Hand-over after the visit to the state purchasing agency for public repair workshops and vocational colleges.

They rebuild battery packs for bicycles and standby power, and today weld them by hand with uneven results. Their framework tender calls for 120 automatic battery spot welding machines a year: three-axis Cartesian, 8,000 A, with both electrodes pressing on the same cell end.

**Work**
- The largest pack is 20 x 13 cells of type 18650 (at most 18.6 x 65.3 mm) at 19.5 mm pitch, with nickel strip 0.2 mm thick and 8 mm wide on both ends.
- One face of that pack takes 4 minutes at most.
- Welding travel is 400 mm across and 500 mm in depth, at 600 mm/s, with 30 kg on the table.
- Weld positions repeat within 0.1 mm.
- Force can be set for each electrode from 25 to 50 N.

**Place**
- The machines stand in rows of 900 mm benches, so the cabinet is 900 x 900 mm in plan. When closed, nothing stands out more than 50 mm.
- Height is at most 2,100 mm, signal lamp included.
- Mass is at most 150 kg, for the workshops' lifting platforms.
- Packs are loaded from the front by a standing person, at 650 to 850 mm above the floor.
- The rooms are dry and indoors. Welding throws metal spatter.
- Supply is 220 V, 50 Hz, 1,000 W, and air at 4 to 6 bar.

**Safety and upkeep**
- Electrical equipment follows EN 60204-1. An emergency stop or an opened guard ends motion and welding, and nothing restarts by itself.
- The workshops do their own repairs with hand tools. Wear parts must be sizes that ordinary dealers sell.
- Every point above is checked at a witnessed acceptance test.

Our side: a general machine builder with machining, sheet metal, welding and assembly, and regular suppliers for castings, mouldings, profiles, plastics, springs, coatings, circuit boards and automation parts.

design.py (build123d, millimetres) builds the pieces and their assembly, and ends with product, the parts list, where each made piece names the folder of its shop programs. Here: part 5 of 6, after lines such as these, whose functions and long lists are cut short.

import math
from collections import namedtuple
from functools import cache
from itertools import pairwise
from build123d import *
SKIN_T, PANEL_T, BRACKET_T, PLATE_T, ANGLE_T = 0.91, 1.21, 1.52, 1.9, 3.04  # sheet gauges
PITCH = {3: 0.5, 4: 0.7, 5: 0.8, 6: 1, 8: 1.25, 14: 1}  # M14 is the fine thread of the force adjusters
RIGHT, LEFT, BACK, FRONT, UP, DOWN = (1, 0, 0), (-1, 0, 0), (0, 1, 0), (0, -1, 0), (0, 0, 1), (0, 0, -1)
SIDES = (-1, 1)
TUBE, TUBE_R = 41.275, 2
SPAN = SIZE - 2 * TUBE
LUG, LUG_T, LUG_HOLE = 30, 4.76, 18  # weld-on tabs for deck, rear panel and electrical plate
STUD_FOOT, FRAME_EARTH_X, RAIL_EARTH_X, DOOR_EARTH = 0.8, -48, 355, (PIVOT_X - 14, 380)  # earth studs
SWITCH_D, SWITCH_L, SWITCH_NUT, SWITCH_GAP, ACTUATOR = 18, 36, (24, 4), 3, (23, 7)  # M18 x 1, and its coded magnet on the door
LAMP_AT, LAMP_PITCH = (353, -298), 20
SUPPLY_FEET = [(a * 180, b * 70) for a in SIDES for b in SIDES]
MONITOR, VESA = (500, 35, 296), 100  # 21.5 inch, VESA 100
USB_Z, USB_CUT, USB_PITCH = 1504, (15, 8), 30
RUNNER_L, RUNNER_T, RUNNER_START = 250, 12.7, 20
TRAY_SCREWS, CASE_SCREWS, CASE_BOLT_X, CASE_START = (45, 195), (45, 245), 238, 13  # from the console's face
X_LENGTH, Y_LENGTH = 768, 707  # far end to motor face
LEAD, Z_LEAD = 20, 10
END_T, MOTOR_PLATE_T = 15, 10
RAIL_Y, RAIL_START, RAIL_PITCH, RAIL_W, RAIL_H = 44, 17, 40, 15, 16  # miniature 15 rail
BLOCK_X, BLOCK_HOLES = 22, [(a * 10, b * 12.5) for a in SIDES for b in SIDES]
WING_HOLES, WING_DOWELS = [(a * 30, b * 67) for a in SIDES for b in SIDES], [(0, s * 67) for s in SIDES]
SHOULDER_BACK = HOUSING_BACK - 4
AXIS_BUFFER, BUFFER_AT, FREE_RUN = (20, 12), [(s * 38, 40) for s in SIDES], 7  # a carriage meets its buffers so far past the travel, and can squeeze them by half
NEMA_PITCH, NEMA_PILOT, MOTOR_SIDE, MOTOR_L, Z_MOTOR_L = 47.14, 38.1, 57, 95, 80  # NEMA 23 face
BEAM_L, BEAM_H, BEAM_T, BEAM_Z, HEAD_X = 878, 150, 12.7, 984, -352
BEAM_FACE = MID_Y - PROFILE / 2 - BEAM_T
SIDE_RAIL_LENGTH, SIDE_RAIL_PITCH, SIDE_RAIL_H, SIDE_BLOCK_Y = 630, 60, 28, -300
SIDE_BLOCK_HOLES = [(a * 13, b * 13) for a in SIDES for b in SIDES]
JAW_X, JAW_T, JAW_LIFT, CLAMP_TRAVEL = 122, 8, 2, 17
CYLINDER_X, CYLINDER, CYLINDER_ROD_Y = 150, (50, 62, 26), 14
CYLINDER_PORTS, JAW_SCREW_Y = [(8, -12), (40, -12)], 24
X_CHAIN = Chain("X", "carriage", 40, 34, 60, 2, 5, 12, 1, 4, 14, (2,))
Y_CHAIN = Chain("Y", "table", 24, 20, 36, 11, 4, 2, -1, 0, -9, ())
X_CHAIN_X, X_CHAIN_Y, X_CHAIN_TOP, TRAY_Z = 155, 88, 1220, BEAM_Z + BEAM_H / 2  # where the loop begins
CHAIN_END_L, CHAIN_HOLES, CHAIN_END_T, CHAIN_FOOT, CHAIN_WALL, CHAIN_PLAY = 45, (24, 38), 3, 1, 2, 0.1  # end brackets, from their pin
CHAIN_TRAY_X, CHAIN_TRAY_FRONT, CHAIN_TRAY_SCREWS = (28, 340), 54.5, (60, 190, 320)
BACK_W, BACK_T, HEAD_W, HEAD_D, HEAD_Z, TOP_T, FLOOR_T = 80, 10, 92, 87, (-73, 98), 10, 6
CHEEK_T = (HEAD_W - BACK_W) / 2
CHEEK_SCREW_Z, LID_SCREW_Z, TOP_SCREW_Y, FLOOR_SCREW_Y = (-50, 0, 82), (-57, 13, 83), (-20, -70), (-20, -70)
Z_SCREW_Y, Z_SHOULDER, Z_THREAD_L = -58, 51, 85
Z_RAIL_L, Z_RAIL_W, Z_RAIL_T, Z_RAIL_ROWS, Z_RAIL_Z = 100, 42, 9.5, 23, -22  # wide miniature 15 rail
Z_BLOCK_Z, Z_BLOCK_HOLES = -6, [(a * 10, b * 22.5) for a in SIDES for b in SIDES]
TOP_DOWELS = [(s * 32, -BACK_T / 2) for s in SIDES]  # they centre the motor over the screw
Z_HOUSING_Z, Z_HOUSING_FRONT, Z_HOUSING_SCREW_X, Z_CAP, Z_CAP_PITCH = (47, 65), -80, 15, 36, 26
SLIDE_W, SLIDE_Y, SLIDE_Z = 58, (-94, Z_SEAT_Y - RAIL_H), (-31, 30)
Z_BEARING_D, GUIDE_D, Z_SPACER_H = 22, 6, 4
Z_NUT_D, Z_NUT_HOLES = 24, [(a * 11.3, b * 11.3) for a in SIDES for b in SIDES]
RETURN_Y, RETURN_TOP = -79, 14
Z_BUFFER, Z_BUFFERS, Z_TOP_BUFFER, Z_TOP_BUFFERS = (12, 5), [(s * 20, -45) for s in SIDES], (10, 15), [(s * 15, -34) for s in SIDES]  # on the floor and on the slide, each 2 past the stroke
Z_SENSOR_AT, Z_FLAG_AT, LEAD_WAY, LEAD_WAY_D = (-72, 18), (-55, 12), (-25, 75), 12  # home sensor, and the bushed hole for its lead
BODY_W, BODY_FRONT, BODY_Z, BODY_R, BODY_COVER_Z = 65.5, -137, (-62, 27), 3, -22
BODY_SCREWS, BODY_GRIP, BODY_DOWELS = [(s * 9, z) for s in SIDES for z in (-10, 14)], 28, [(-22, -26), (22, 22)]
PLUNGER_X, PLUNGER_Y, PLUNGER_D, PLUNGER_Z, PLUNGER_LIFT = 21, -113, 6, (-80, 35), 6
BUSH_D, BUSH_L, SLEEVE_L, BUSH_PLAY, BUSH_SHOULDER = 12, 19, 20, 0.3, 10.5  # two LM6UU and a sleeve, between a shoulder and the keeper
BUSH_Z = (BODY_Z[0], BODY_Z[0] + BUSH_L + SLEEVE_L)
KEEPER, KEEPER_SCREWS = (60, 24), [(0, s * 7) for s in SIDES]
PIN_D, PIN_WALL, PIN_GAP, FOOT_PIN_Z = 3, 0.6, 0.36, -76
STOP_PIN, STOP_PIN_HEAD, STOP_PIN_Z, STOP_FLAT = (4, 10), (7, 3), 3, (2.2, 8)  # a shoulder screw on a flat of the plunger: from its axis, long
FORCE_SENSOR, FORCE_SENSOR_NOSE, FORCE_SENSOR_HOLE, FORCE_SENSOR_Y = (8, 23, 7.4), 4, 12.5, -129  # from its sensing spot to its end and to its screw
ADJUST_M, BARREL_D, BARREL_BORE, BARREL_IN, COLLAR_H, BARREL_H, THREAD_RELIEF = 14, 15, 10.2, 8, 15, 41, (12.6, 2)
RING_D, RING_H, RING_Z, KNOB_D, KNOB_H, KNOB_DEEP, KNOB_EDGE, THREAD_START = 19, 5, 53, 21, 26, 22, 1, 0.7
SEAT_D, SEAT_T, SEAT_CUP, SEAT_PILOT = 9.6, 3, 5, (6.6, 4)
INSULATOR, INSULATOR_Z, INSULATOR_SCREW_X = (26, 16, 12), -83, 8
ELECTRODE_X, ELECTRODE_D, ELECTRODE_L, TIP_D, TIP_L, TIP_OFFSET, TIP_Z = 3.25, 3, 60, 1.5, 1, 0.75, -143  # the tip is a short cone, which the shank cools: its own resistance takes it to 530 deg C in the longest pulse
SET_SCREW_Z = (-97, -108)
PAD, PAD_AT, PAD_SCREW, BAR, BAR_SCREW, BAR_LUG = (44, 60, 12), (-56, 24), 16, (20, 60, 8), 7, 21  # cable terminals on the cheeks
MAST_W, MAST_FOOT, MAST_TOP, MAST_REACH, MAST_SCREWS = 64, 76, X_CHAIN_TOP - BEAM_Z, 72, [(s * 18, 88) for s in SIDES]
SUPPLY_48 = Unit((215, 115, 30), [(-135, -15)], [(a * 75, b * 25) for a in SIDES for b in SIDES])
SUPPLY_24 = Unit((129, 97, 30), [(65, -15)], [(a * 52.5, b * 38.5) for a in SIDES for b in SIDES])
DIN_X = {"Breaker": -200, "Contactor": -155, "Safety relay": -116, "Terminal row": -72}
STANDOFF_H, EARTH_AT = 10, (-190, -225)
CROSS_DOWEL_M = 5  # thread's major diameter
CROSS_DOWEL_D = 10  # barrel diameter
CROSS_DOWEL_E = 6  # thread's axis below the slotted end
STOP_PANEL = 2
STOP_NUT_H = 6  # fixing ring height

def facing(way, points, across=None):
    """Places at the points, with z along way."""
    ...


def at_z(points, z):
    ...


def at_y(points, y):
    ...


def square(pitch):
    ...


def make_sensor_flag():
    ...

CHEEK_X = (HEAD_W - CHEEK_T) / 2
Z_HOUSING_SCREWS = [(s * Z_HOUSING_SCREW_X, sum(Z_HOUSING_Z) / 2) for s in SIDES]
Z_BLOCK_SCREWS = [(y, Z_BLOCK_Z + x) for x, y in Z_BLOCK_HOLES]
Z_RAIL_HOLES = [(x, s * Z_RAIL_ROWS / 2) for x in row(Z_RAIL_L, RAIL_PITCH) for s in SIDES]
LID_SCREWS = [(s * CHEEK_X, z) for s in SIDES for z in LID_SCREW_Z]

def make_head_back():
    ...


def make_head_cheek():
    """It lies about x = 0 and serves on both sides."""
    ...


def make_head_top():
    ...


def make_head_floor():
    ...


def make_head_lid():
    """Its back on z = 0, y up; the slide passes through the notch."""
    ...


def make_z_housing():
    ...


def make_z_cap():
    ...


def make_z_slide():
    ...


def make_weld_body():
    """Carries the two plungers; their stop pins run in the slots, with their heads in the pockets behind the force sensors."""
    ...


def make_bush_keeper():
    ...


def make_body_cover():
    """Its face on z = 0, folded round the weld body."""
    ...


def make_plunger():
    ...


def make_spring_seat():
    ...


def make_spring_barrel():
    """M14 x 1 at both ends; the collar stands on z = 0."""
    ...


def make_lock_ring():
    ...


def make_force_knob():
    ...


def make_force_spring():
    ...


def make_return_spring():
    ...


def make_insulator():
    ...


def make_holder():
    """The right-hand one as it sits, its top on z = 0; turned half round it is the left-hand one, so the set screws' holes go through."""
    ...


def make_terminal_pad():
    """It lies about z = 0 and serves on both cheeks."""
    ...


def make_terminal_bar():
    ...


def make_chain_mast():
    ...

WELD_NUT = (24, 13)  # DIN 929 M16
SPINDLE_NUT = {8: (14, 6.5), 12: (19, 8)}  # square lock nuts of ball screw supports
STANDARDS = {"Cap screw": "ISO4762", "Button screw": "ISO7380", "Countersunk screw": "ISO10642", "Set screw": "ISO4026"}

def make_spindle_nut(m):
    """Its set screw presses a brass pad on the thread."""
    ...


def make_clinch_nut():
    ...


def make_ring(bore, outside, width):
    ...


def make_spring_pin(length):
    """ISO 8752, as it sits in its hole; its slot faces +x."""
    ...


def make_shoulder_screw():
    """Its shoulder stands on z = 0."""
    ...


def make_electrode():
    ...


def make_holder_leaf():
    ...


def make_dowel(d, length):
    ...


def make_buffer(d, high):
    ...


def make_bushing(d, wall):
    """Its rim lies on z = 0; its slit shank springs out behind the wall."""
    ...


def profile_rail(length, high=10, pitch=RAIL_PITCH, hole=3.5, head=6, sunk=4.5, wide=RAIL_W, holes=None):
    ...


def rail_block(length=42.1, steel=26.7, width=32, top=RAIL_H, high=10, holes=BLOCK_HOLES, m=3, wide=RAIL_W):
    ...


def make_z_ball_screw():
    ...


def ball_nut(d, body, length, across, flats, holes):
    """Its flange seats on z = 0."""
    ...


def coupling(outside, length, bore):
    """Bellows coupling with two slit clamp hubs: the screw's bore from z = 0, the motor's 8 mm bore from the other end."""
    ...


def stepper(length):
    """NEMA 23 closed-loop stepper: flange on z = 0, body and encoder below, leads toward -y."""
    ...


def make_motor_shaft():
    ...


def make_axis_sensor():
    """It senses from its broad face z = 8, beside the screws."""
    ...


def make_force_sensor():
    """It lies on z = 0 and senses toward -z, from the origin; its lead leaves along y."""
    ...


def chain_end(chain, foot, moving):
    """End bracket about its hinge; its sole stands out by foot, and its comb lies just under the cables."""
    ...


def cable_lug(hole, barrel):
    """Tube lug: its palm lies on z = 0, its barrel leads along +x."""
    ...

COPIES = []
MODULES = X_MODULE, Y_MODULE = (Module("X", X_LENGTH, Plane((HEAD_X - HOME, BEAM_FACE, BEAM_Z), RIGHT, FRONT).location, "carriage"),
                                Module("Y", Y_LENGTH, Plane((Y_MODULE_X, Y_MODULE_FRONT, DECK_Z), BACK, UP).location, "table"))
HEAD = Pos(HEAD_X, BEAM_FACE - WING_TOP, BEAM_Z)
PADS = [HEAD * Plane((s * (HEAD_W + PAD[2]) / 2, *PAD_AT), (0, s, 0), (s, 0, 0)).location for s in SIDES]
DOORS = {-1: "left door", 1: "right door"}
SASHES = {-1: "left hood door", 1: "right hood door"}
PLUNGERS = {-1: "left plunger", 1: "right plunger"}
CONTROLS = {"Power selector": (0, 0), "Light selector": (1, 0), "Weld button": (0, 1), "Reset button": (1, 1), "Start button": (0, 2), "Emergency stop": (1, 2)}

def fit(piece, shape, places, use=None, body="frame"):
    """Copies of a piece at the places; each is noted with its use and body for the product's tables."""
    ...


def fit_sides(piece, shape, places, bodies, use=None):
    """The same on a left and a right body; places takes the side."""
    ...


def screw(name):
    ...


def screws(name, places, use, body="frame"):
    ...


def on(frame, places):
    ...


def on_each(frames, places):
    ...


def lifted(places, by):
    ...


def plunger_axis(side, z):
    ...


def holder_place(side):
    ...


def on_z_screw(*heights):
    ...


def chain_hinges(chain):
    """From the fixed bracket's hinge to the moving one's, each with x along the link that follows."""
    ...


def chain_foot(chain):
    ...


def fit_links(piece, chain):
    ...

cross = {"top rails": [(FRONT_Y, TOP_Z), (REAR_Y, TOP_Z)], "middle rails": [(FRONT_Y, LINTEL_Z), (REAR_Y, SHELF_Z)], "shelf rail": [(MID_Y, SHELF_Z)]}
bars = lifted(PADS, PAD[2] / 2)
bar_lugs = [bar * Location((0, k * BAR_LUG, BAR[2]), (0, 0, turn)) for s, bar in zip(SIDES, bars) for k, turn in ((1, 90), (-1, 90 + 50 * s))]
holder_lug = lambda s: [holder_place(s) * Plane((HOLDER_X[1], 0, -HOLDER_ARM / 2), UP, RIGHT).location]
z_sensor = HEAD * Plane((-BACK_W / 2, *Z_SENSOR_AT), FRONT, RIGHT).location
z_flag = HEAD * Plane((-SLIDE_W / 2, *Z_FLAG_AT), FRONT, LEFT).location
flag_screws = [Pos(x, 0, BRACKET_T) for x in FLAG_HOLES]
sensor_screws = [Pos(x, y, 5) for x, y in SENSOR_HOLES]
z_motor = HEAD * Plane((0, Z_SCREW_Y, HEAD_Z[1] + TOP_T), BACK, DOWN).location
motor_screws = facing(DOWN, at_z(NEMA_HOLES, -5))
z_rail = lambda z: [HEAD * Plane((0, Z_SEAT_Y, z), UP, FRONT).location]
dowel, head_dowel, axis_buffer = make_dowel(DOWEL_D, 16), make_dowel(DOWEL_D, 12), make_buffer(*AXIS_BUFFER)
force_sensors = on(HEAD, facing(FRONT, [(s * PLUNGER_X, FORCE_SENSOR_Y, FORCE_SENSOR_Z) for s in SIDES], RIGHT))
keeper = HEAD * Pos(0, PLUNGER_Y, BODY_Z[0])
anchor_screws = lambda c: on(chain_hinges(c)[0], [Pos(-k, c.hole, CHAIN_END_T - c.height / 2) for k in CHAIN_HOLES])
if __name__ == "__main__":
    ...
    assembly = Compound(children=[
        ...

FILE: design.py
        *screws("Button screw M4x8", facing(UP, [(x, BEAM_FACE + BEAM_T / 2, TRAY_Z + PLATE_T) for x in CHAIN_TRAY_SCREWS]), "chain tray screws"),  # Button screw M4x8
        *fit("Clinch nut", make_clinch_nut(), [place * Pos(0, 0, -CHAIN_END_T - CHAIN_FOOT - PLATE_T) * Rot(180, 0, 0) for place in anchor_screws(X_CHAIN)]),  # Clinch nut
        *fit("X chain anchor", chain_end(X_CHAIN, CHAIN_FOOT, False), chain_hinges(X_CHAIN)[:1]),  # X chain anchor
        *fit_links("X chain link", X_CHAIN),  # X chain link
        *fit("X chain bracket", chain_end(X_CHAIN, chain_foot(X_CHAIN), True), chain_hinges(X_CHAIN)[-1:], body="carriage"),  # X chain bracket
        *screws("Button screw M4x8", anchor_screws(X_CHAIN), "X anchor screws"),  # Button screw M4x8
        *screws("Button screw M4x8", on(chain_hinges(X_CHAIN)[-1], facing(DOWN, [(k, X_CHAIN.hole, -X_CHAIN.height / 2 - chain_foot(X_CHAIN) - ANGLE_T) for k in CHAIN_HOLES])), "X chain screws", "carriage"),  # Button screw M4x8

        *fit("Head back", make_head_back(), [HEAD], body="carriage"),  # Head back
        *fit("Head dowel", head_dowel, on(HEAD, facing(FRONT, at_y(WING_DOWELS, 7))), "wing dowels", "carriage"),  # Head dowel
        *fit("Head dowel", head_dowel, on(HEAD, facing(UP, at_z(TOP_DOWELS, HEAD_Z[1] - 7))), "top dowels", "carriage"),  # Head dowel

        *screws("Cap screw M5x16", on(HEAD, facing(FRONT, at_y(WING_HOLES, 5.5 - BACK_T))), "head screws", "carriage"),  # Cap screw M5x16
        *fit("Chain mast", make_chain_mast(), [HEAD], body="carriage"),  # Chain mast
        *screws("Button screw M5x12", on(HEAD, facing(BACK, at_y(MAST_SCREWS, ANGLE_T))), "mast screws", "carriage"),  # Button screw M5x12
        *fit("Z rail", profile_rail(Z_RAIL_L, Z_RAIL_T, hole=4.5, head=8, wide=Z_RAIL_W, holes=Z_RAIL_HOLES), z_rail(Z_RAIL_Z), body="carriage"),  # Z rail
        *screws("Cap screw M4x12", on_each(z_rail(Z_RAIL_Z), facing(UP, at_z(Z_RAIL_HOLES, Z_RAIL_T - 4.5))), "Z rail screws", "carriage"),  # Cap screw M4x12
        *fit("Z block", rail_block(54.8, 38, 60, RAIL_H, Z_RAIL_T, Z_BLOCK_HOLES, 4, Z_RAIL_W), z_rail(Z_BLOCK_Z), body="slide"),  # Z block
        *fit("Z slide", make_z_slide(), [HEAD], body="slide"),  # Z slide
        *screws("Cap screw M4x20", on(HEAD, facing(FRONT, at_y(Z_BLOCK_SCREWS, SLIDE_Y[1] - 16))), "Z block screws", "slide"),  # Cap screw M4x20
        *fit("Z top buffer", make_buffer(*Z_TOP_BUFFER), on(HEAD, facing(UP, at_z(Z_TOP_BUFFERS, SLIDE_Z[1]))), body="slide"),  # Z top buffer
        *fit("Head dowel", head_dowel, on(HEAD, facing(FRONT, at_y(BODY_DOWELS, SLIDE_Y[0] + 7))), "slide dowels", "slide"),  # Head dowel
        *fit("Z ball screw", make_z_ball_screw(), [on_z_screw(Z_SHOULDER)[0] * Rot(180, 0, 0)], "Z ball screw", "Z screw"),  # Z ball screw
        *fit("Z ball nut", ball_nut(12, Z_NUT_D, 24, 40, 30, Z_NUT_HOLES), [on_z_screw(SLIDE_Z[1])[0] * Rot(180, 0, 0)], "Z ball screw", "slide"),  # Z ball nut
        *screws("Button screw M4x16", on_each(on_z_screw(SLIDE_Z[1] + 10), facing(UP, at_z(Z_NUT_HOLES, 0))), "Z nut screws", "slide"),  # Button screw M4x16
        *fit("Z housing", make_z_housing(), [HEAD], body="carriage"),  # Z housing
        *screws("Cap screw M5x16", on(HEAD, facing(BACK, at_y(Z_HOUSING_SCREWS, -5.5))), "Z housing screws", "carriage"),  # Cap screw M5x16
        *[copy for k in (0, 1) for copy in fit("Z bearing outer ring", make_ring(12.7, Z_BEARING_D, 7), on_z_screw(Z_SHOULDER + 7 * k), f"Z bearing {k}", "carriage")],  # Z bearing outer ring
        *[copy for k in (0, 1) for copy in fit("Z bearing inner ring", make_ring(8, 12.5, 7), on_z_screw(Z_SHOULDER + 7 * k), f"Z bearing {k}", "Z screw")],  # Z bearing inner ring
        *fit("Z cap", make_z_cap(), on_z_screw(Z_HOUSING_Z[1]), body="carriage"),  # Z cap
        *screws("Button screw M3x8", on_each(on_z_screw(Z_HOUSING_Z[1] + ANGLE_T), facing(UP, at_z(square(Z_CAP_PITCH), 0))), "Z cap screws", "carriage"),  # Button screw M3x8
        *fit("Z spacer", make_ring(8.1, 12, Z_SPACER_H), on_z_screw(Z_HOUSING_Z[1]), body="Z screw"),  # Z spacer
        *fit("Z lock nut", make_spindle_nut(8), on_z_screw(Z_HOUSING_Z[1] + Z_SPACER_H), body="Z screw"),  # Z lock nut
        *fit("Z coupling", coupling(20, 22, 6), on_z_screw(Z_SHOULDER + 25.5), body="Z screw"),  # Z coupling
        *fit("Head cheek", make_head_cheek(), [HEAD * Pos(s * CHEEK_X, 0, 0) for s in SIDES], body="carriage"),  # Head cheek
        *screws("Button screw M4x12", on(HEAD, [p for s in SIDES for p in facing((s, 0, 0), [(s * HEAD_W / 2, -BACK_T / 2, z) for z in CHEEK_SCREW_Z])]), "cheek screws", "carriage"),  # Button screw M4x12
        *fit("Lead bushing", make_bushing(LEAD_WAY_D, CHEEK_T), on(HEAD, [p for s in SIDES for p in facing((s, 0, 0), [(s * HEAD_W / 2, *LEAD_WAY)])]), body="carriage"),  # Lead bushing
        *fit("Axis sensor", make_axis_sensor(), [z_sensor], "Z sensor", "carriage"),  # Axis sensor
        *screws("Cap screw M3x10", on(z_sensor, sensor_screws), "Z sensor screws", "carriage"),  # Cap screw M3x10
        *fit("Sensor flag", make_sensor_flag(), [z_flag], "Z flag", "slide"),  # Sensor flag
        *screws("Button screw M3x6", on(z_flag, flag_screws), "Z flag screws", "slide"),  # Button screw M3x6
        *fit("Head top", make_head_top(), [HEAD * Pos(0, 0, HEAD_Z[1])], body="carriage"),  # Head top
        *screws("Cap screw M3x16", on(HEAD, facing(UP, [(s * CHEEK_X, y, HEAD_Z[1] + TOP_T) for s in SIDES for y in TOP_SCREW_Y])), "head top screws", "carriage"),  # Cap screw M3x16
        *fit("Z motor", stepper(Z_MOTOR_L), [z_motor], "Z motor", "carriage"),  # Z motor
        *fit("Z motor shaft", make_motor_shaft(), [z_motor], "Z motor", "Z screw"),  # Z motor shaft
        *screws("Cap screw M5x12", on(z_motor, motor_screws), "Z motor screws", "carriage"),  # Cap screw M5x12
        *fit("Head floor", make_head_floor(), [HEAD * Pos(0, 0, HEAD_Z[0] - FLOOR_T)], body="carriage"),  # Head floor
        *screws("Cap screw M3x12", on(HEAD, facing(DOWN, [(s * CHEEK_X, y, HEAD_Z[0] - FLOOR_T) for s in SIDES for y in FLOOR_SCREW_Y])), "head floor screws", "carriage"),  # Cap screw M3x12
        *fit("Buffer", make_buffer(*Z_BUFFER), on(HEAD, facing(UP, at_z(Z_BUFFERS, HEAD_Z[0]))), "Z buffers", "carriage"),  # Buffer
        *fit("Spring guide", make_dowel(GUIDE_D, 50), [HEAD * Pos(0, RETURN_Y, HEAD_Z[0] - FLOOR_T)], body="carriage"),  # Spring guide
        *fit("Return spring", make_return_spring(), [HEAD * Pos(0, RETURN_Y, HEAD_Z[0])], body="carriage"),  # Return spring
        *fit("Head lid", make_head_lid(), on(HEAD, facing(FRONT, [(0, -HEAD_D, 0)], RIGHT)), body="carriage"),  # Head lid
        *screws("Button screw M3x6", on(HEAD, facing(FRONT, at_y(LID_SCREWS, -HEAD_D - PANEL_T))), "lid screws", "carriage"),  # Button screw M3x6
        *fit("Terminal pad", make_terminal_pad(), PADS, body="carriage"),  # Terminal pad
        *screws("Button screw M4x16", on_each(bars, [Pos(s * PAD_SCREW, 0, 0) for s in SIDES]), "pad screws", "carriage"),  # Button screw M4x16
        *fit("Terminal bar", make_terminal_bar(), bars, body="carriage"),  # Terminal bar
        *screws("Cap screw M3x14", on_each(bars, [Pos(0, s * BAR_SCREW, BAR[2]) for s in SIDES]), "bar screws", "carriage"),  # Cap screw M3x14
        *fit("Cable lug M6", cable_lug(6.4, 12), bar_lugs, "bar lugs", "carriage"),  # Cable lug M6
        *screws("Cap screw M6x10", lifted(bar_lugs, 2.5), "bar lug screws", "carriage"),  # Cap screw M6x10

        *fit("Weld body", make_weld_body(), [HEAD], body="slide"),  # Weld body
        *screws("Cap screw M4x35", on(HEAD, facing(FRONT, at_y(BODY_SCREWS, SLIDE_Y[0] - BODY_GRIP))), "body screws", "slide"),  # Cap screw M4x35
        *fit("Body cover", make_body_cover(), on(HEAD, facing(BACK, [(0, BODY_FRONT - PANEL_T, sum(BODY_Z) / 2)], RIGHT)), body="slide"),  # Body cover
        *screws("Button screw M3x6", on(HEAD, facing(FRONT, [(0, BODY_FRONT - PANEL_T, BODY_COVER_Z)])), "body cover screw", "slide"),  # Button screw M3x6
        *[copy for k, z in enumerate(BUSH_Z) for copy in fit("Ball bush", make_ring(PLUNGER_D + 0.02, BUSH_D, BUSH_L), plunger_axis(-1, z) + plunger_axis(1, z), f"bushes {k}", "slide")],  # Ball bush
        *fit("Bush sleeve", make_ring(8, BUSH_D - 0.1, SLEEVE_L), plunger_axis(-1, BUSH_Z[0] + BUSH_L) + plunger_axis(1, BUSH_Z[0] + BUSH_L), body="slide"),  # Bush sleeve
        *fit("Bush keeper", make_bush_keeper(), [keeper], body="slide"),  # Bush keeper
        *screws("Button screw M3x6", on(keeper, facing(DOWN, at_z(KEEPER_SCREWS, -BRACKET_T))), "keeper screws", "slide"),  # Button screw M3x6
        *fit("Force sensor", make_force_sensor(), force_sensors, body="slide"),  # Force sensor
        *screws("Button screw M3x10", on_each(force_sensors, [Pos(0, FORCE_SENSOR_HOLE, FORCE_SENSOR[2] - 2)]), "force sensor screws", "slide"),  # Button screw M3x10
        *fit("Spring barrel", make_spring_barrel(), plunger_axis(-1, BODY_Z[1]) + plunger_axis(1, BODY_Z[1]), body="slide"),  # Spring barrel
        *fit("Lock ring", make_lock_ring(), plunger_axis(-1, RING_Z) + plunger_axis(1, RING_Z), body="slide"),  # Lock ring
        *fit("Force knob", make_force_knob(), plunger_axis(-1, RING_Z + RING_H) + plunger_axis(1, RING_Z + RING_H), body="slide"),  # Force knob
        *fit("Force spring", make_force_spring(), plunger_axis(-1, PLUNGER_Z[1] + SEAT_T) + plunger_axis(1, PLUNGER_Z[1] + SEAT_T), body="slide"),  # Force spring
        *fit_sides("Plunger", make_plunger(), lambda s: plunger_axis(s, 0), PLUNGERS),  # Plunger
        *fit_sides("Spring seat", make_spring_seat(), lambda s: plunger_axis(s, PLUNGER_Z[1]), PLUNGERS),  # Spring seat
        *fit_sides("Stop pin", make_shoulder_screw(), lambda s: on_each(plunger_axis(s, STOP_PIN_Z), facing(FRONT, [(0, -STOP_FLAT[0], 0)], RIGHT)), PLUNGERS),  # Stop pin
        *fit_sides("Insulator", make_insulator(), lambda s: plunger_axis(s, INSULATOR_Z), PLUNGERS),  # Insulator
        *fit_sides("Insulator pin", make_spring_pin(16), lambda s: on_each(plunger_axis(s, FOOT_PIN_Z), facing(FRONT, [(0, 8, 0)], UP)), PLUNGERS),  # Insulator pin
        *fit_sides("Electrode holder", make_holder(), lambda s: [holder_place(s)], PLUNGERS),  # Electrode holder
        *fit_sides("Holder leaf", make_holder_leaf(), lambda s: [holder_place(s)], PLUNGERS),  # Holder leaf
        *fit_sides("Cap screw M3x12", screw("Cap screw M3x12"), lambda s: on_each(plunger_axis(s, INSULATOR_Z + 6), [Pos(k * INSULATOR_SCREW_X, 0, 0) for k in SIDES]), PLUNGERS, "holder screws"),  # Cap screw M3x12
        *fit_sides("Electrode", make_electrode(), lambda s: [holder_place(s) * Pos(ELECTRODE_X, 0, TIP_Z - INSULATOR_Z)], PLUNGERS),  # Electrode
        *fit_sides("Set screw M3x6", screw("Set screw M3x6"), lambda s: on(HEAD, facing(FRONT, [(s * ELECTRODE_X, PLUNGER_Y - ELECTRODE_D / 2 - 6, z) for z in SET_SCREW_Z])), PLUNGERS, "set screws"),  # Set screw M3x6
        *fit_sides("Cable lug M5", cable_lug(5.3, 10), holder_lug, PLUNGERS, "lug"),  # Cable lug M5
        *fit_sides("Cap screw M5x10", screw("Cap screw M5x10"), lambda s: lifted(holder_lug(s), 2.5), PLUNGERS, "lug screw"),  # Cap screw M5x10
    ])

    # ============================================================ product
    def named(*uses):
        assert all(any(c.use == use for c in COPIES) for use in uses), uses
        return [c.name for use in uses for c in COPIES if c.use == use]

    COPY = {c.name: c for c in COPIES}
    way_of = lambda place, way=UP: [round(v, 6) for v in (place * Pos(way)).position - place.position]
    point = lambda place, *p: [round(v, 3) for v in (place * Pos(*p)).position]
    female = lambda m, points, way, depth, pitch=None: [{"male": False, "d": m, "pitch": pitch or PITCH[m], "from": list(p), "to": list(Vector(p) - Vector(way) * depth)} for p in points]
    male = lambda m, pitch, z0, z1: [{"male": True, "d": m, "pitch": pitch, "from": [0, 0, z0], "to": [0, 0, z1]}]

    def made(material, finish, *names):
        return {name: {"folder": name.lower().replace(" ", "_"), "material": material, "finish": finish} for name in names}

    def unit(bought, finish, material, grams, threads=None):
        return {"bought": bought, "finish": finish, "material": material, "grams": grams, **({"threads": threads} if threads else {})}

    GREY, SILVER, BLACK, DYED, GOLD, BLUE, ORANGE = "#cfcfc9 paint", "aluminium", "#18181a paint", "#18181a anodised aluminium", "#d08a1c anodised aluminium", "#0a64dc plastic", "#c8480f plastic"
    AL, EXTRUDED, SHEET, MILD, LAMINATE = "aluminium 6061-T6", "aluminium 6063-T6", "steel DC01", "mild steel S235", "phenolic laminate"
    MINI_RAIL = "profile rail and carriage miniature 15, standard, 4.61 kN"
    SIDE_GUIDE = "profile rail and carriage 15, standard, 630 long, 11.4 kN"
    WIDE_RAIL = "profile rail and carriage miniature 15 wide, standard, 100 long, 6.77 kN, static moment 56 N m"
    SUPPLY_48_UNIT, SUPPLY_24_UNIT = (f"enclosed power supply {size}, with terminal cover" for size in ("48 V 350 W, 7.3 A, 215 x 115 x 30", "24 V 108 W, 4.5 A, 129 x 97 x 30"))
    MOTOR = "NEMA 23 closed-loop stepper motor 57 x 76, 1.9 N m, 4 A, with 1000-line encoder"
    Z_MOTOR = "NEMA 23 closed-loop stepper motor 57 x 56, 1.2 N m, 3 A, with 1000-line encoder"
    WELD_UNIT = "transistor spot welding supply 8000 A, 220 V 800 W, charging limited to 440 W, air cooled"
    ball = lambda d, lead, length: f"ball screw and nut {d} x {lead}, thread {length} long, C5"
    x_ball, y_ball, z_ball = ball(16, LEAD, X_LENGTH - SHOULDER_BACK - END_T), ball(16, LEAD, Y_LENGTH - SHOULDER_BACK - END_T), ball(12, Z_LEAD, Z_THREAD_L)
    BUTTON, SELECTOR, STOP = "industrial push button 22 mm, momentary, 1 NO, 24 V", "panel selector switch 22 mm, 2 positions, 1 NO", "emergency stop button 22 mm, 40 mm head, twist release, 2 NC"
    TOWER, LCD, SLIDES, HINGE, FOOT = "signal tower lamp 50 mm, three-colour LED, 24 V 3 W", "monitor 21.5 inch, VESA 100, 230 V 20 W", "ball-bearing drawer slide 35 x 250", "butt hinge 40 x 62 for profile frames", "levelling foot M16 x 55, base 80, with rubber pad"
    CYLINDER_UNIT = "twin-rod air cylinder, bore 16, stroke 20"
    bezel_thread = male(22, 1.5, 0, -16)

    PIECES = {
        **made(MILD, GREY, "Leg", "Frame rail", "Door rail", "Centre post", "Foot plate", "Lug"),
        **made(SHEET, GREY, "Floor", "Side skin", "Rear panel", "Door", "Console", "Monitor bracket", "Drawer front", "Drawer tray", "Drawer case", "Drawer stay", "Shelf", "Hood bracket", "Chain tray"),
        **made("aluminium 5052-H32", GREY, "Deck", "Roof"),
        **made("aluminium 5052-H32", SILVER, "Chain mast", "Electrical plate", "Switch plate", "Guard cheek"),
        **made("rubber NBR", "#14685e rubber", "Mat"),
        **made("galvanised steel DX51D", "zinc steel", "Sensor flag", "Bush keeper"),
        **made("FR4", "green plastic", "Interface board"),
        **made(EXTRUDED, "#d2d2ce aluminium", "Front post", "Rear post", "Mid post", "Side rail", "Cross rail", "Rear sill", "Lock stile", "Hinge stile", "Sash rail", "Sash bottom rail", "X base", "Y base", "X cover", "Y cover"),
        **made("acrylic", BLUE, "Rear pane", "Side pane", "Door pane"),
        **made("acrylic", "clear", "Front guard"),
        **made(AL, SILVER, "End plate", "Motor plate", "Bearing housing", "X stop", "Carriage", "Beam plate", "Riser", "Table spacer", "Side fence", "Rear fence", "Clamp jaw", "Cylinder plate", "Z housing"),
        **made(MILD, "blackened steel", "Bearing cap", "Z cap"),
        **made(LAMINATE, "#a5d2b4 plastic", "Table"),
        **made(LAMINATE, ORANGE, "Fixture plate", "Fixture wall"),
        **made(LAMINATE, "black plastic", "Insulator", "Terminal pad"),
        **made(AL, DYED, "Head back", "Head cheek", "Head top", "Head floor", "Z slide", "Weld body"),
        **made(SHEET, BLACK, "Head lid", "Body cover"),
        **made(AL, GOLD, "Spring barrel", "Lock ring", "Force knob"),
        **made("bearing steel 100Cr6", "ground steel", "Plunger"),
        **made("acetal (POM)", "white plastic", "Spring seat"),
        **made("spring steel", "steel", "Force spring", "Return spring"),
        **made("copper", "nickel", "Electrode holder", "Terminal bar"),
        "Electrode": unit("spot welding needle 3 x 60, offset tip 1.5, alumina-dispersion copper C15760", "copper", "copper", 3.7),
        "Holder leaf": unit("self-adhesive glass-cloth insulating tape 16 x 0.25, 32 long", "#e8e0c8 plastic", "glass fibre", 0.2),
        **{name: {"bought": f"{STANDARDS[kind]} M{size}"} for name in sorted({c.name.rpartition("-")[0] for c in COPIES}) for kind, _, size in [name.rpartition(" M")] if kind in STANDARDS},
        **{f"Nut M{m}": {"bought": f"ISO4032 M{m}"} for m in (3, 4, 5)},
        **{f"Slot nut M{m}": unit(f"spring-loaded hammer nut with earthing ribs for profile 40, slot 8, M{m}", "zinc steel", "steel", 5.5, female(m, [(0, 0, -0.5)], UP, 6)) for m in (4, 5, 6)},
        **{f"Cable lug M{m}": unit(f"tube cable lug {mm2} mm2, M{m}", "tin", "copper", 12) for m, mm2 in ((5, 25), (6, 35), (8, 35))},
        "Foot lock nut": {"bought": "ISO4035 M16"}, "Clinch nut": {"bought": "CLINCH M4"}, "Console shim": {"bought": "ISO7089 M5"},
        "Foot nut": unit("hexagon weld nut DIN 929 M16", "steel", "mild steel", 30, female(16, [(0, 0, WELD_NUT[1])], UP, WELD_NUT[1], 2)),
        **{name: unit(f"ball screw lock nut M{m} x 1, square, with set screw", "blackened steel", "steel", grams, female(m, [(0, 0, 0)], DOWN, SPINDLE_NUT[m][1], 1)) for name, m, grams in (("Bearing lock nut", 12, 15), ("Z lock nut", 8, 7))},
        "Tapping screw": {"bought": "TAPPING 3.9x19"},
        "Housing dowel": {"bought": "ISO2338 4x16"}, "Head dowel": {"bought": "ISO2338 4x12"}, "Spring guide": {"bought": "ISO2338 6x50"}, "Ledge pin": {"bought": "ISO2338 6x40"}, "Fixture pin": {"bought": "ISO2338 6x24"},
        "Cross dowel": unit("cross dowel barrel nut M5, 10 x 12, slotted, steel", "zinc steel", "mild steel S235", 6.2, female(CROSS_DOWEL_M, [(CROSS_DOWEL_D / 2, 0, -CROSS_DOWEL_E)], RIGHT, CROSS_DOWEL_D)),
        "Contact washer": unit("serrated contact washer M4, 14 x 1", "zinc steel", "spring steel", 1.1),
        "Flag spacer": unit("aluminium round spacer M3 x 6, plain, outside 6", SILVER, "aluminium", 0.33), "Bush sleeve": unit("spacer sleeve 8 x 12 x 20", SILVER, "aluminium", 3.3),
        "Stop pin": unit("shoulder screw 4 x 10, M3, 12.9", "blackened steel", "steel", 2.1, male(3, 0.5, -1.5, -7)),
        "Insulator pin": {**unit("slotted spring pin ISO 8752 3 x 16, heavy duty, 6.32 kN", "oiled spring steel", "spring steel", 0.528), "flexible": True},
        **{f"Floating bearing {ring} ring": {"bought": "BEARING 6000"} for ring in ("inner", "outer")},
        **{f"Fixed bearing {ring} ring": unit("angular contact ball bearing 7001, 12 x 28 x 8", "steel", "bearing steel", grams) for ring, grams in (("inner", 7), ("outer", 14))},
        **{f"Z bearing {ring} ring": unit("angular contact ball bearing 708, 8 x 22 x 7", "steel", "bearing steel", grams) for ring, grams in (("inner", 3.5), ("outer", 8.5))},
        "Bearing spacer": unit("spacer sleeve 12 x 17 x 7", "blackened steel", "steel", 6), "Z spacer": unit("spacer sleeve 8 x 12 x 4", "blackened steel", "steel", 2),
        "Circlip": unit("shaft circlip DIN 471 10 x 1, groove 9.6 x 1.1", "blackened spring steel", "spring steel", 0.427),
        "Coupling": unit("bellows coupling 25 x 30 with clamp hubs, bores 10 and 8, 2 N m", SILVER, "aluminium", 30),
        "Z coupling": unit("bellows coupling 20 x 22 with clamp hubs, bores 6 and 8, 1.5 N m", SILVER, "aluminium", 15),
        "X rail": unit(MINI_RAIL, "ground steel", "bearing steel", 572), "Y rail": unit(MINI_RAIL, "ground steel", "bearing steel", 647),
        "Z rail": unit(WIDE_RAIL, "ground steel", "bearing steel", 286), "Z block": unit(WIDE_RAIL, "ground steel", "bearing steel", 143, female(4, at_z(Z_BLOCK_HOLES, RAIL_H), UP, 5)),
        "Rail block": unit(MINI_RAIL, "ground steel", "bearing steel", 59, female(3, at_z(BLOCK_HOLES, RAIL_H), UP, 4)),
        "Side guide rail": unit(SIDE_GUIDE, "ground steel", "bearing steel", 913),
        "Side guide block": unit(SIDE_GUIDE, "blackened steel", "bearing steel", 180, female(4, at_z(SIDE_BLOCK_HOLES, SIDE_RAIL_H), UP, 5)),
        "X ball screw": unit(x_ball, "bright steel", "bearing steel", 1030, male(12, 1, -36, -21)), "X ball nut": unit(x_ball, "grey steel", "bearing steel", 228),
        "Y ball screw": unit(y_ball, "bright steel", "bearing steel", 940, male(12, 1, -36, -21)), "Y ball nut": unit(y_ball, "grey steel", "bearing steel", 228),
        "Z ball screw": unit(z_ball, "bright steel", "bearing steel", 85, male(8, 1, -25, -17)), "Z ball nut": unit(z_ball, "grey steel", "bearing steel", 125),
        "Axis motor": unit(MOTOR, BLACK, "laminated steel", 1150), "Axis motor shaft": unit(MOTOR, "ground steel", "steel", 25),
        "Z motor": unit(Z_MOTOR, BLACK, "laminated steel", 820), "Z motor shaft": unit(Z_MOTOR, "ground steel", "steel", 25),
        **{name: unit(f"rubber buffer {d} x {high} with M4 stud", "black rubber", "rubber", grams, male(4, 0.7, 0, -5))
           for name, (d, high), grams in (("Buffer", Z_BUFFER, 2), ("Z top buffer", Z_TOP_BUFFER, 3), ("Axis buffer", AXIS_BUFFER, 8))},
        "Axis sensor": unit("inductive home and limit switch, flat, front sensing, range 4 mm, 24 V NPN", "grey plastic", "PBT", 15),
        "Force sensor": unit("inductive proximity sensor, flat, 8 x 23 x 7.4, front sensing, range 2.5 mm, 24 V NPN", "grey plastic", "PBT", 3),
        "Guard switch": unit("coded magnetic safety switch M18 x 36, two channels, 24 V", "#e6e2e4 plastic", "PBT", 20, male(SWITCH_D, 1, 0.5, SWITCH_L - 4)),
        "Guard magnet": unit("coded magnet for safety switch, 23 x 7", "#e6e2e4 plastic", "PBT", 8),
        "Guard catch": unit("pot magnet 16 x 4.5 with M4 stud", "zinc steel", "steel", 7, male(4, 0.7, 0, -5)),
        "Switch nut": unit("panel nut M18 x 1", "#e6e2e4 plastic", "PA6", 1.2, female(SWITCH_D, [(0, 0, SWITCH_NUT[1])], UP, SWITCH_NUT[1], 1)),
        "Presence switch": unit("capacitive proximity switch, flanged, 24 V NPN", "black plastic", "PBT", 20),
        "Ball bush": unit("linear ball bush 6 x 12 x 19, standard", "steel", "bearing steel", 8),
        "Clamp cylinder": unit(CYLINDER_UNIT, SILVER, "aluminium", 190, female(5, at_z(CYLINDER_PORTS, CYLINDER[2]), UP, 5)),
        "Clamp cylinder rods": unit(CYLINDER_UNIT, "chrome", "steel", 110, female(5, [(JAW_X + JAW_T - CYLINDER_X, s * JAW_SCREW_Y, CYLINDER[2] / 2) for s in SIDES], LEFT, 10)),
        "Speed elbow": unit("push-in elbow with flow control, M5, tube 6", "black plastic", "PBT", 8, male(5, 0.8, 0, -3.5)),
        **{f"{c.axis} chain {part}": unit(f"drag chain {size}, pitch {c.pitch}, with {'separators, ' * bool(c.separators)}end brackets and tie combs", "black plastic", "PA6-GF30", grams, threads)
           for c, size, grams in ((X_CHAIN, "30 x 52", 14), (Y_CHAIN, "16 x 28", 5))
           for part, threads in (("link", None), ("anchor", None), ("bracket", female(4, [(k, c.hole, CHAIN_END_T - c.height / 2) for k in CHAIN_HOLES], UP, CHAIN_END_T + chain_foot(c))))},
        "Levelling foot": unit(FOOT, "stainless steel", "steel", 330, male(16, 2, 47, 95)), "Foot pad": unit(FOOT, "#e85a14 rubber", "rubber", 65),
        "Rivet nut": unit("rivet nut M5, flat head", "zinc steel", "steel", 1.8, female(5, [(0, 0, 1)], UP, 11)),
        "Door washer": unit("nylon washer 6.2 x 12 x 1", "white plastic", "PA6", 0.1),
        "Pivot screw": unit("shoulder screw 6 x 3, M5", "steel", "steel", 4.5, male(5, 0.8, -3, -12)),
        "Guard pivot": unit("shoulder screw 6 x 5, M5", "steel", "steel", 5, male(5, 0.8, -5, -14)),
        "Door pull": unit("flush pull 45 x 107, snap-in, for 1.2 mm", "#9a9a96 plastic", "ABS", 25), "Pane pull": unit("flush pull 45 x 107, snap-in, for 3 mm", "#9a9a96 plastic", "ABS", 25),
        "Magnetic catch": unit("magnetic catch 46 x 14, 40 N", "white plastic", "ABS", 18), "Catch strike": unit("self-adhesive steel strike plate 32 x 14", "zinc steel", "steel", 3.5),
        "Hinge post leaf": unit(HINGE, "chrome", "zinc", 35), "Hinge door leaf": unit(HINGE, "chrome", "zinc", 30),
        "Post cap": unit("end cap for profile 40 x 40", "#d2d2ce plastic", "PA6", 4), "Cable bushing": unit("snap-in cable bushing 32", "black plastic", "PA6", 2.3), "Lead bushing": unit("snap-in cable bushing 12", "black plastic", "PA6", 0.6),
        "Beam duct": unit("slotted wiring duct 40 x 40, self-adhesive, 250 long", "#dfe3ea plastic", "PVC", 85), "Console duct": unit("slotted wiring duct 30 x 40, self-adhesive, 560 long", "#dfe3ea plastic", "PVC", 145),
        "Fan": unit("axial fan 120 x 120 x 25, 24 V 4 W", "black plastic", "PBT", 170), "Fan filter": unit("fan guard 120 with filter mat", "black plastic", "ABS", 45),
        "Mains inlet": unit("IEC C14 inlet with switch, fuse and mains filter, 10 A 250 V", "black plastic", "PA6", 85),
        "Air union": unit("push-in bulkhead union M14 x 1, tube 6", "nickel", "brass", 20, male(14, 1, 0, -22)), "Union nut": unit("panel nut M14 x 1", "nickel", "brass", 4, female(14, [(0, 0, 5)], UP, 5)),
        "Stepper drive": unit("closed-loop stepper drive 48 V, 5.6 A", "black paint", "aluminium", 280),
        "Motion controller": unit("four-axis motion controller, Ethernet, 24 V 5 W", "#30343a paint", "steel", 420),
        "Computer": unit("fanless industrial PC, 24 V 35 W", "#55585c paint", "aluminium", 1100),
        "Drive power supply": unit(SUPPLY_48_UNIT, SILVER, "aluminium", 760, female(4, at_z(SUPPLY_48.holes, 0), DOWN, 5)),
        "Control power supply": unit(SUPPLY_24_UNIT, SILVER, "aluminium", 340, female(3, at_z(SUPPLY_24.holes, 0), DOWN, 5)),
        "Drive supply cover": unit(SUPPLY_48_UNIT, "clear", "PC", 3.5), "Control supply cover": unit(SUPPLY_24_UNIT, "clear", "PC", 3),
        "Air regulator": unit("air filter regulator G1/4 with gauge, pressure switch and bracket", "grey paint", "aluminium", 260), "Clamp valve": unit("pneumatic solenoid valve 5/2, spring return, 24 V 3 W", SILVER, "aluminium", 130),
        "Standoff": unit("hexagon standoff M3 x 10", "brass", "brass", 1.6, female(3, [(0, 0, STANDOFF_H)], UP, STANDOFF_H)),
        "DIN rail": unit("top-hat rail 35 x 7.5, 220 long", "zinc steel", "steel", 75), "Breaker": unit("circuit breaker 2-pole C10, 230 V", "white plastic", "PA6", 210),
        "Contactor": unit("contactor 9 A with mirror contact, 24 V coil with suppressor", "grey plastic", "PA6", 330), "Safety relay": unit("safety relay, two channels, monitored reset, 2 instant and 2 delayed contacts, 24 V", "yellow plastic", "PA6", 180),
        "Terminal row": unit("row of rail terminals 2.5 mm2 with earth terminals", "grey plastic", "PA6", 90), "Earth tag": unit("ring terminal M4", "tin", "copper", 1.5),
        "Lamp stand": unit(TOWER, "#e6e2e4 plastic", "ABS", 140, female(4, [tuple(p.position) for p in PolarLocations(LAMP_PITCH, 4)], DOWN, 10)), "Lamp lens": unit(TOWER, "#ffd88a plastic", "PC", 50),
        "Work light": unit("LED light bar 500 long, 24 V 8 W", "white plastic", "aluminium", 160),
        "Welding supply": unit(WELD_UNIT, "#f2f2f0 paint", "steel", 19700, female(6, at_z(SUPPLY_FEET, 0), DOWN, 12)), "Supply terminal panel": unit(WELD_UNIT, "black plastic", "bakelite", 120),
        "Supply output post": unit(WELD_UNIT, "copper", "copper", 90, female(8, [(0, 0, 14)], UP, 13)),
        "Weld stud": unit("weld stud M4 x 8", "steel", "mild steel", 1, male(4, 0.7, STUD_FOOT, 8)),
        "Monitor": unit(LCD, "black plastic", "ABS", 2000, female(4, at_z(square(VESA), MONITOR[1]), UP, 10)), "Screen": unit(LCD, "#1482f0 plastic", "glass", 300),
        "USB socket": unit("USB A panel socket with lead", "#1a1c3c plastic", "PVC", 15, female(3, [(s * USB_PITCH / 2, 0, 0) for s in SIDES], DOWN, 8)),
        "Selector body": unit(SELECTOR, "chrome", "PA6", 25, bezel_thread), "Selector knob": unit(SELECTOR, "black plastic", "PA6", 5),
        "Push button body": unit(BUTTON, "black plastic", "PA6", 25, bezel_thread),
        **{f"{name} button": unit(BUTTON, f"{colour} plastic", "PC", 2.5) for name, colour in (("Weld", "white"), ("Reset", "#f5a800"), ("Start", "#0a8a44"))},
        "Emergency stop body": unit(STOP, "black plastic", "PA6", 14, male(22, 1.5, -13, -0.5)), "Emergency stop": unit(STOP, "#c01418 plastic", "PA6", 14),
        "Emergency stop nut": unit(STOP, "grey plastic", "PA6", 4, female(22, [(0, 0, -STOP_PANEL)], UP, STOP_NUT_H, 1.5)), "Emergency stop contacts": unit(STOP, "grey plastic", "PA6", 28),
        "Control nut": unit("panel nut M22 x 1.5", "black plastic", "PA6", 2.5, female(22, [(0, 0, 5)], UP, 5, 1.5)),
        "Drawer slide": unit(SLIDES, "zinc steel", "steel", 130, female(4, [(y - RUNNER_START, 0, 0) for y in CASE_SCREWS], DOWN, 5)),
        "Drawer slide runner": unit(SLIDES, "zinc steel", "steel", 90, female(4, [(y - RUNNER_START, 0, RUNNER_T) for y in TRAY_SCREWS], UP, 7)),
        "Keyboard": unit("compact wireless keyboard", "black plastic", "ABS", 400), "Mouse": unit("wireless mouse", "black plastic", "ABS", 70),
    }
    PIECES["Spring barrel"]["threads"] = male(ADJUST_M, 1, -BARREL_IN, -THREAD_RELIEF[1]) + male(ADJUST_M, 1, COLLAR_H + THREAD_RELIEF[1], BARREL_H)
    PIECES["Lock ring"]["threads"] = female(ADJUST_M, [(0, 0, 0)], DOWN, RING_H)
    PIECES["Force knob"]["threads"] = female(ADJUST_M, [(0, 0, 0)], DOWN, KNOB_DEEP - 2)
    PIECES["Weld body"]["threads"] = female(ADJUST_M, [(s * PLUNGER_X, PLUNGER_Y, BODY_Z[1]) for s in SIDES], UP, BARREL_IN + 2)

    # ------------------------------------------------------------ joins that are not threads
    def pairs(first, second, how):
        """Each copy of the first use with the nearest copy of the second."""
        near = lambda a: min(named(second), key=lambda b: (COPY[a].place.position - COPY[b].place.position).length)
        return [[a, near(a), how] for a in named(first)]

    def chain_members(chain):
        return [f"{chain.axis} chain anchor-1", *(f"{chain.axis} chain link-{k}" for k in range(1, len(chain_hinges(chain)))), f"{chain.axis} chain bracket-1"]

    def tube_ends(tube):
        ends = [(COPY[tube].place * Pos(0, 0, s * SPAN / 2)).position for s in SIDES]
        off = lambda name, p: (COPY[name].place.inverse() * Pos(p)).position
        return [[tube, other, "weld"] for p in ends for other in named("Leg", "side tubes") if other != tube and max(abs(off(other, p).X), abs(off(other, p).Y)) < TUBE / 2 + 0.1 and abs(off(other, p).Z) < SPAN / 2 - TUBE / 2]

    def nearest_tube(name):
        p = (COPY[name].place * Pos(-LUG_HOLE, 0, 0)).position
        off = lambda tube: (COPY[tube].place.inverse() * Pos(p)).position
        return min(named("Leg", "side tubes", "cross tubes", "Door rail"), key=lambda tube: math.hypot(off(tube).X, off(tube).Y))

    # The spring barrels, the stop pins, and all screws in the modules, the table, the head and the drawer, are set with medium thread locker.
    JOINS = [
        *[join for tube in named("side tubes", "cross tubes", "Door rail") for join in tube_ends(tube)],  # MIG fillets, ground flush outside
        *[["Centre post-1", rail, "weld"] for rail in named("Door rail")],
        *pairs("Foot plate", "Leg", "weld"), *pairs("Foot nut", "Foot plate", "weld"),
        *[[name, nearest_tube(name), "weld"] for name in named("deck lugs", "rear lugs", "plate lugs")],  # screwed to a template of their panel, and welded from behind
        *[["Floor-1", tube, "weld"] for tube in ("Frame rail-1", "Frame rail-3", "Frame rail-5", "Door rail-1")],  # TIG stitches
        *[[f"Side skin-{k + 1}", f"Leg-{2 * k + n}", "weld"] for k in (0, 1) for n in (1, 2)],
        *[[name, tube, "weld"] for name, tube in zip(named("frame studs"), ("Frame rail-7", "Door rail-1", "Door rail-1"))],
        *[join for door in DOORS.values() for join in pairs(f"{door} stud", f"{door} Door", "weld")],
        *pairs("Rivet nut", "Door rail", "crimp"), *pairs("Clinch nut", "Chain tray", "press"), *pairs("front guard pull", "Front guard", "snap"), *pairs("guard rivet nuts", "Guard cheek", "crimp"),
        *[join for door in DOORS.values() for join in pairs(f"{door} Door pull", f"{door} Door", "snap")],
        *[join for door in SASHES.values() for join in pairs(f"{door} Pane pull", f"{door} Door pane", "snap") + pairs(f"{door} Catch strike", f"{door} Lock stile", "glue")],
        *[[f"{name}-1", "DIN rail-1", "snap"] for name in DIN_X],
        ["Mat-1", "Deck-1", "glue"], *pairs("Cable bushing", "Deck", "snap"), *pairs("Lead bushing", "Head cheek", "snap"),
        ["Beam duct-1", "Mid post-2", "glue"], ["Console duct-1", "Front post-2", "glue"],
        *[[cap, post, "press"] for cap, post in zip(named("Post cap"), ("Front post-1", "Rear post-1", "Front post-2", "Rear post-2"))],
        *pairs("console studs", "Console", "weld"), ["Drawer front-1", "Drawer tray-1", "weld"],
        ["Keyboard-1", "Drawer tray-1", "rests"], ["Mouse-1", "Drawer tray-1", "rests"], ["Fixture plate-1", "Table-1", "rests"],  # at work the jaw also clamps the fixture
        *[join for m in "XY" for join in pairs(f"{m} Coupling", f"{m} ball screw", "clamp") + [[named(f"{m} Coupling")[0], named(f"{m} motor")[1], "clamp"]]],
        *[join for m in "XY" for use in ("Housing dowel", "end dowels") for join in pairs(f"{m} {use}", f"{m} base", "press")],
        *pairs("wing dowels", "X Carriage", "press"), *pairs("top dowels", "Head back", "press"), *pairs("slide dowels", "Z slide", "press"), *pairs("Ledge pin", "Mid post", "press"),
        *pairs("Fixture pin", "Fixture wall", "press"), *pairs("Cross dowel", "Fixture wall", "glue"),  # the cross dowels are bonded, so that they stay in line while the lid is off
        *[join for m in "XY" for join in pairs(f"{m} Circlip", f"{m} ball screw", "snap")],
        ["Z coupling-1", "Z ball screw-1", "clamp"], ["Z coupling-1", "Z motor shaft-1", "clamp"],
        ["Spring guide-1", "Head floor-1", "press"],
        *[[a, b, "snap"] for c in (X_CHAIN, Y_CHAIN) for a, b in pairwise(chain_members(c)) if COPY[a].body == COPY[b].body],
        *[join for n in PLUNGERS.values() for join in pairs(f"{n} Insulator pin", f"{n} Plunger", "press") + pairs(f"{n} Holder leaf", f"{n} Electrode holder", "glue")],
    ]

    # ------------------------------------------------------------ order of assembly
    def put(uses, way=None, travel=60, **more):
        names = [n for use in ([uses] if isinstance(uses, str) else uses) for n in ([use] if use[0] == "@" or use in COPY else named(use))]
        return [{"put": names, **({"from": list(way), "travel": travel} if way else {}), **more}]

    def along(*uses, travel=45, way=UP):
        """Each copy comes in along its own z."""
        ways = lambda use: dict.fromkeys(tuple(way_of(COPY[n].place, way)) for n in named(use))
        return [step for use in uses for w in ways(use) for step in put([n for n in named(use) if tuple(way_of(COPY[n].place, way)) == w], w, travel)]

    def slot_nuts(*uses):
        """Dropped into the slot and given a quarter turn."""
        return [step for n in named(*(f"{use} nuts" for use in uses)) for place in [COPY[n].place] for step in put(n, way_of(place), 20, turn={"at": point(place, 0, 0, 0), "axis": way_of(place), "angle": 90})]

    def group(name, *steps):
        return [{"group": name, "steps": [s for part in steps for s in part]}]

    def spindle(m):
        u, back, n = way_of(m.place, RIGHT), way_of(m.place, LEFT), m.name
        return group(f"{n} spindle", put(f"{n} Carriage"), put([f"{n} ball screw", f"{n} ball nut"], u, 140), along(f"{n} nut screws", f"{n} Flag spacer", f"{n} Sensor flag", f"{n} flag screws"),
                     *(put(f"{n} {use}", u, 70) for use in ("Bearing housing", "first bearing", "second bearing", "Bearing cap", "cap screws", "Bearing spacer", "Bearing lock nut", "Coupling")),
                     along(f"{n} far buffers", travel=12) if m is Y_MODULE else along("wing dowels"), put(f"{n} floating bearing", back, 20), put(f"{n} Circlip", back, 20))

    def module(m):
        u, back, w, n = way_of(m.place, RIGHT), way_of(m.place, LEFT), way_of(m.place), m.name
        rail_blocks = named(f"{n} Rail block")
        return [*put(f"{n} base", w), *along(f"{n} mount screws", travel=60), *put(f"{n} rails", w), *along(f"{n} rail screws", f"{n} Housing dowel", f"{n} end dowels"),
                *along(f"{n} sensors", f"{n} sensor screws", travel=20), *put(rail_blocks, back, 120), *put(f"@{n} spindle", w, 80), *along(f"{n} block screws", f"{n} housing screws"),
                *(group("stop", put("X stop"), along("X far buffers")) + put("@stop", w) + along("X stop screws") if m is X_MODULE else []),
                *put(f"@{n} end", back, 30), *along(f"{n} end screws"),
                *put(f"{n} Motor plate", u, 30), *along(f"{n} motor plate screws"), *put(f"{n} motor", u, 40), *along(f"{n} motor screws", travel=110)]

    def sash(s):
        n = SASHES[s]
        return group(n, put(f"{n} Door pane"), along(f"{n} Pane pull"), along(f"{n} Sash rail", f"{n} Sash bottom rail", way=LEFT), along(f"{n} Lock stile", f"{n} Hinge stile", way=LEFT), along(f"{n} corner screws", f"{n} Catch strike", f"{n} Guard magnet", f"{n} magnet screw"),
                     put(f"{n} hinges", (s, 0, 0)), along(f"{n} hinge bolts", f"{n} hinge nuts"))

    def holder(n):
        return group(f"{n} foot", put(f"{n} Electrode holder"), along(f"{n} Holder leaf", way=LEFT), along(f"{n} Insulator", f"{n} holder screws"), put(f"{n} Electrode", DOWN), along(f"{n} set screws", f"{n} lug", f"{n} lug screw"))

    def drag_chain(n):
        """Every other link is sprung open and let over its neighbours' pins."""
        return group(f"{n} chain", put(f"{n} links 0"), *(put(use, in_place="opened") for use in (f"{n} links 1", f"{n} chain anchor", f"{n} chain bracket"))) + put(f"@{n} chain", UP, 200) + along(f"{n} anchor screws")

    def winding(use, *path):
        """Screws that come in round a corner: the moves, from their place outward, follow their own z by the first length; those on the left are mirrored."""
        side = lambda n: math.copysign(1, COPY[n].place.position.X)
        return [step for n in named(use) for step in put(n, path=[[path[0] * v for v in way_of(COPY[n].place)], *([side(n) * x, y, z] for x, y, z in path[1:])])]

    both_plungers = lambda use: [f"{n} {use}" for n in PLUNGERS.values()]
    ORDER = [
        # the cabinet is welded, then coated
        *put("Leg"), *put("side tubes", UP, 600), *put(["cross tubes", "Door rail"], UP, 600), *put("Centre post", FRONT), *put("Foot plate", DOWN), *put("Foot nut", UP), *put("Floor", DOWN),
        *put("deck lugs", UP), *put(["rear lugs", "plate lugs"], BACK), *along("Side skin", way=DOWN), *along("frame studs"),
        *[step for k in range(1, 5) for step in group(f"foot {k}", put([f"Levelling foot-{k}", f"Foot pad-{k}"]), put(f"Foot lock nut-{k}", UP))], *[step for k in range(1, 5) for step in put(f"@foot {k}", DOWN)],
        *along("frame tags", "frame tag nuts", "Rivet nut", "door catches", "Tapping screw", "Fan filter", "fan screws", "Fan", "fan nuts"),
        *group("electrics", put("Electrical plate"), along("Stepper drive", "Motion controller", "Computer", "Air regulator", "Clamp valve", "DIN rail", "Earth tag", "unit screws", "Drive power supply", "Control power supply",
                                                         "Standoff", "screws behind the plate", "Interface board", "board screws", *DIN_X)),
        *put("@electrics", BACK, 520), *along("plate screws"),
        *put("Deck", UP), *along("deck screws", "Mat", "Cable bushing"),
        # the table's axis
        *[step for m in MODULES for step in spindle(m) + group(f"{m.name} end", put(f"{m.name} End plate"), along(f"{m.name} end buffers"))],
        *module(Y_MODULE), *along("Y cover", "Y cover screws", "Riser", "riser screws", "Side guide rail", "side guide screws"), *put("Side guide block", FRONT, 130), *along("Table spacer", "spacer screws"), *drag_chain("Y"),
        *group("table", put("Table"), along("Side fence", "Rear fence", "fence screws", "Presence switch", "presence screws")), *put("@table", UP), *along("table screws", "Y chain screws", "Cylinder plate", "cylinder plate screws"),
        *group("clamp", put("cylinder"), along("Speed elbow"), put("Clamp jaw", LEFT), along("jaw screws")), *put("@clamp", UP, 100), *along("cylinder screws"),
        # the hood's frame: each member's screw heads slide along the next one's slot
        *[step for use in cross for step in group(use, put(use), along(f"{use} screws"))],
        *group("side rails", put("Side rail"), along("side rail screws")),
        *group("hood", put("Mid post"), along("Ledge pin"), put("@shelf rail", UP, 620), along("mid post screws"), put("@side rails", FRONT, 320), put(["Front post", "Rear post"], UP, 1020),
               put("@middle rails", UP, 640), put("@top rails", UP), along("Post cap")),
        *put("@hood", UP, 200), *slot_nuts("bracket", "switch", "rear pane", "side pane", "hinge", "roof", "shelf", "console", "case", "stay", "earth", "light", "catch", "guard catch", "guard hinge", "beam"),
        *along("Hood bracket", "bracket screws"), *put("Rear sill", BACK), *along("sill screws", "Switch plate", "switch plate screws", "Guard switch", "inner switch nuts"), *along("outer switch nuts", way=DOWN),
        # the head
        *group("Z spindle", put("Z slide"), put("Z ball screw", UP, 80), along("Z nut screws", "Z top buffer", "slide dowels", "Z flag", "Z flag screws"),
               *(put(use, UP) for use in ("Z housing", "Z bearing 0", "Z bearing 1", "Z cap", "Z cap screws", "Z spacer", "Z lock nut", "Z coupling"))),
        *group("left cheek", put("Head cheek-1"), along("Z sensor", "Z sensor screws")),
        *group("head floor", put("Head floor"), along("Z buffers", "Spring guide")),
        *group("head", put("Head back"), along("top dowels", "Z rail", "Z rail screws"), put("Z block", DOWN, 100), put("@Z spindle", FRONT), along("Z block screws", "Z housing screws", travel=70),
               put("@left cheek", LEFT), put("Head cheek-2", RIGHT), along("cheek screws", "Lead bushing", "Head top", "head top screws"), put("Z motor", UP), along("Z motor screws", travel=100),
               put("Return spring", DOWN, 100), put("@head floor", DOWN), along("head floor screws"), put("Chain mast", BACK),
               along("mast screws", "Terminal pad", "pad screws", "Terminal bar", "bar screws", "bar lugs", "bar lug screws")),
        *[step for n in PLUNGERS.values() for step in holder(n)],
        *group("weld head", put("Weld body"), *(put(use, DOWN, 70) for use in ("bushes 1", "Bush sleeve", "bushes 0", "Bush keeper")), along("keeper screws"),
               put(both_plungers("Plunger"), UP, 120), along(*both_plungers("Stop pin"), "Force sensor", "force sensor screws"),
               put(both_plungers("Spring seat"), UP), along("Spring barrel", "Force spring", "Lock ring", "Force knob", travel=50), *(put(f"@{n}", DOWN) for n in both_plungers("foot")), along(*both_plungers("Insulator pin"))),
        # the beam is built on the bench and goes in from the side
        *group("chain tray", put("Chain tray"), along("Clinch nut")),
        *group("beam", put("Beam plate"), module(X_MODULE), along("X cover", "X cover screws"), put("@chain tray", UP), along("chain tray screws"), drag_chain("X"), put("@head", FRONT, 100), along("head screws", travel=110), along("Head lid", "lid screws"),
               put("@weld head", FRONT), along("body screws"), put("Body cover", FRONT), along("body cover screw"), along("X chain screws", travel=20)),
        *put("@beam", RIGHT, 920), *winding("beam screws", 30, (100, 0, 0)), *put("Beam duct", LEFT), *put("Console duct", BACK),
        *put("Shelf", path=[[0, 0, 20], [0, 320, 0]]), *along("shelf screws"), *put("welding supply", UP, 620), *along("supply screws", "supply lugs", "supply lug screws", travel=20),
        # console and covers
        *along("Work light", "light screws", "hood catches", "catch screws", "Contact washer", "hood tag", "hood tag screw"), *put("Drawer case", UP, 20), *along("case screws"), *put("Drawer stay", BACK), *along("stay screws"),
        *group("console", put("Console"), along("console studs", "console tag"), group("monitor", put("monitor"), along("Monitor bracket", "monitor screws")), put("@monitor", BACK), along("stud nuts", "USB socket", "USB screws"), *(put(name, FRONT) for name in CONTROLS),
               along("Control nut"), put("Emergency stop nut", BACK), put("Emergency stop contacts", BACK)),
        *put("@console", FRONT, 80), *put("Console shim", FRONT, 40), *winding("console screws", 20, (0, 100, 0), (0, 0, 450)),
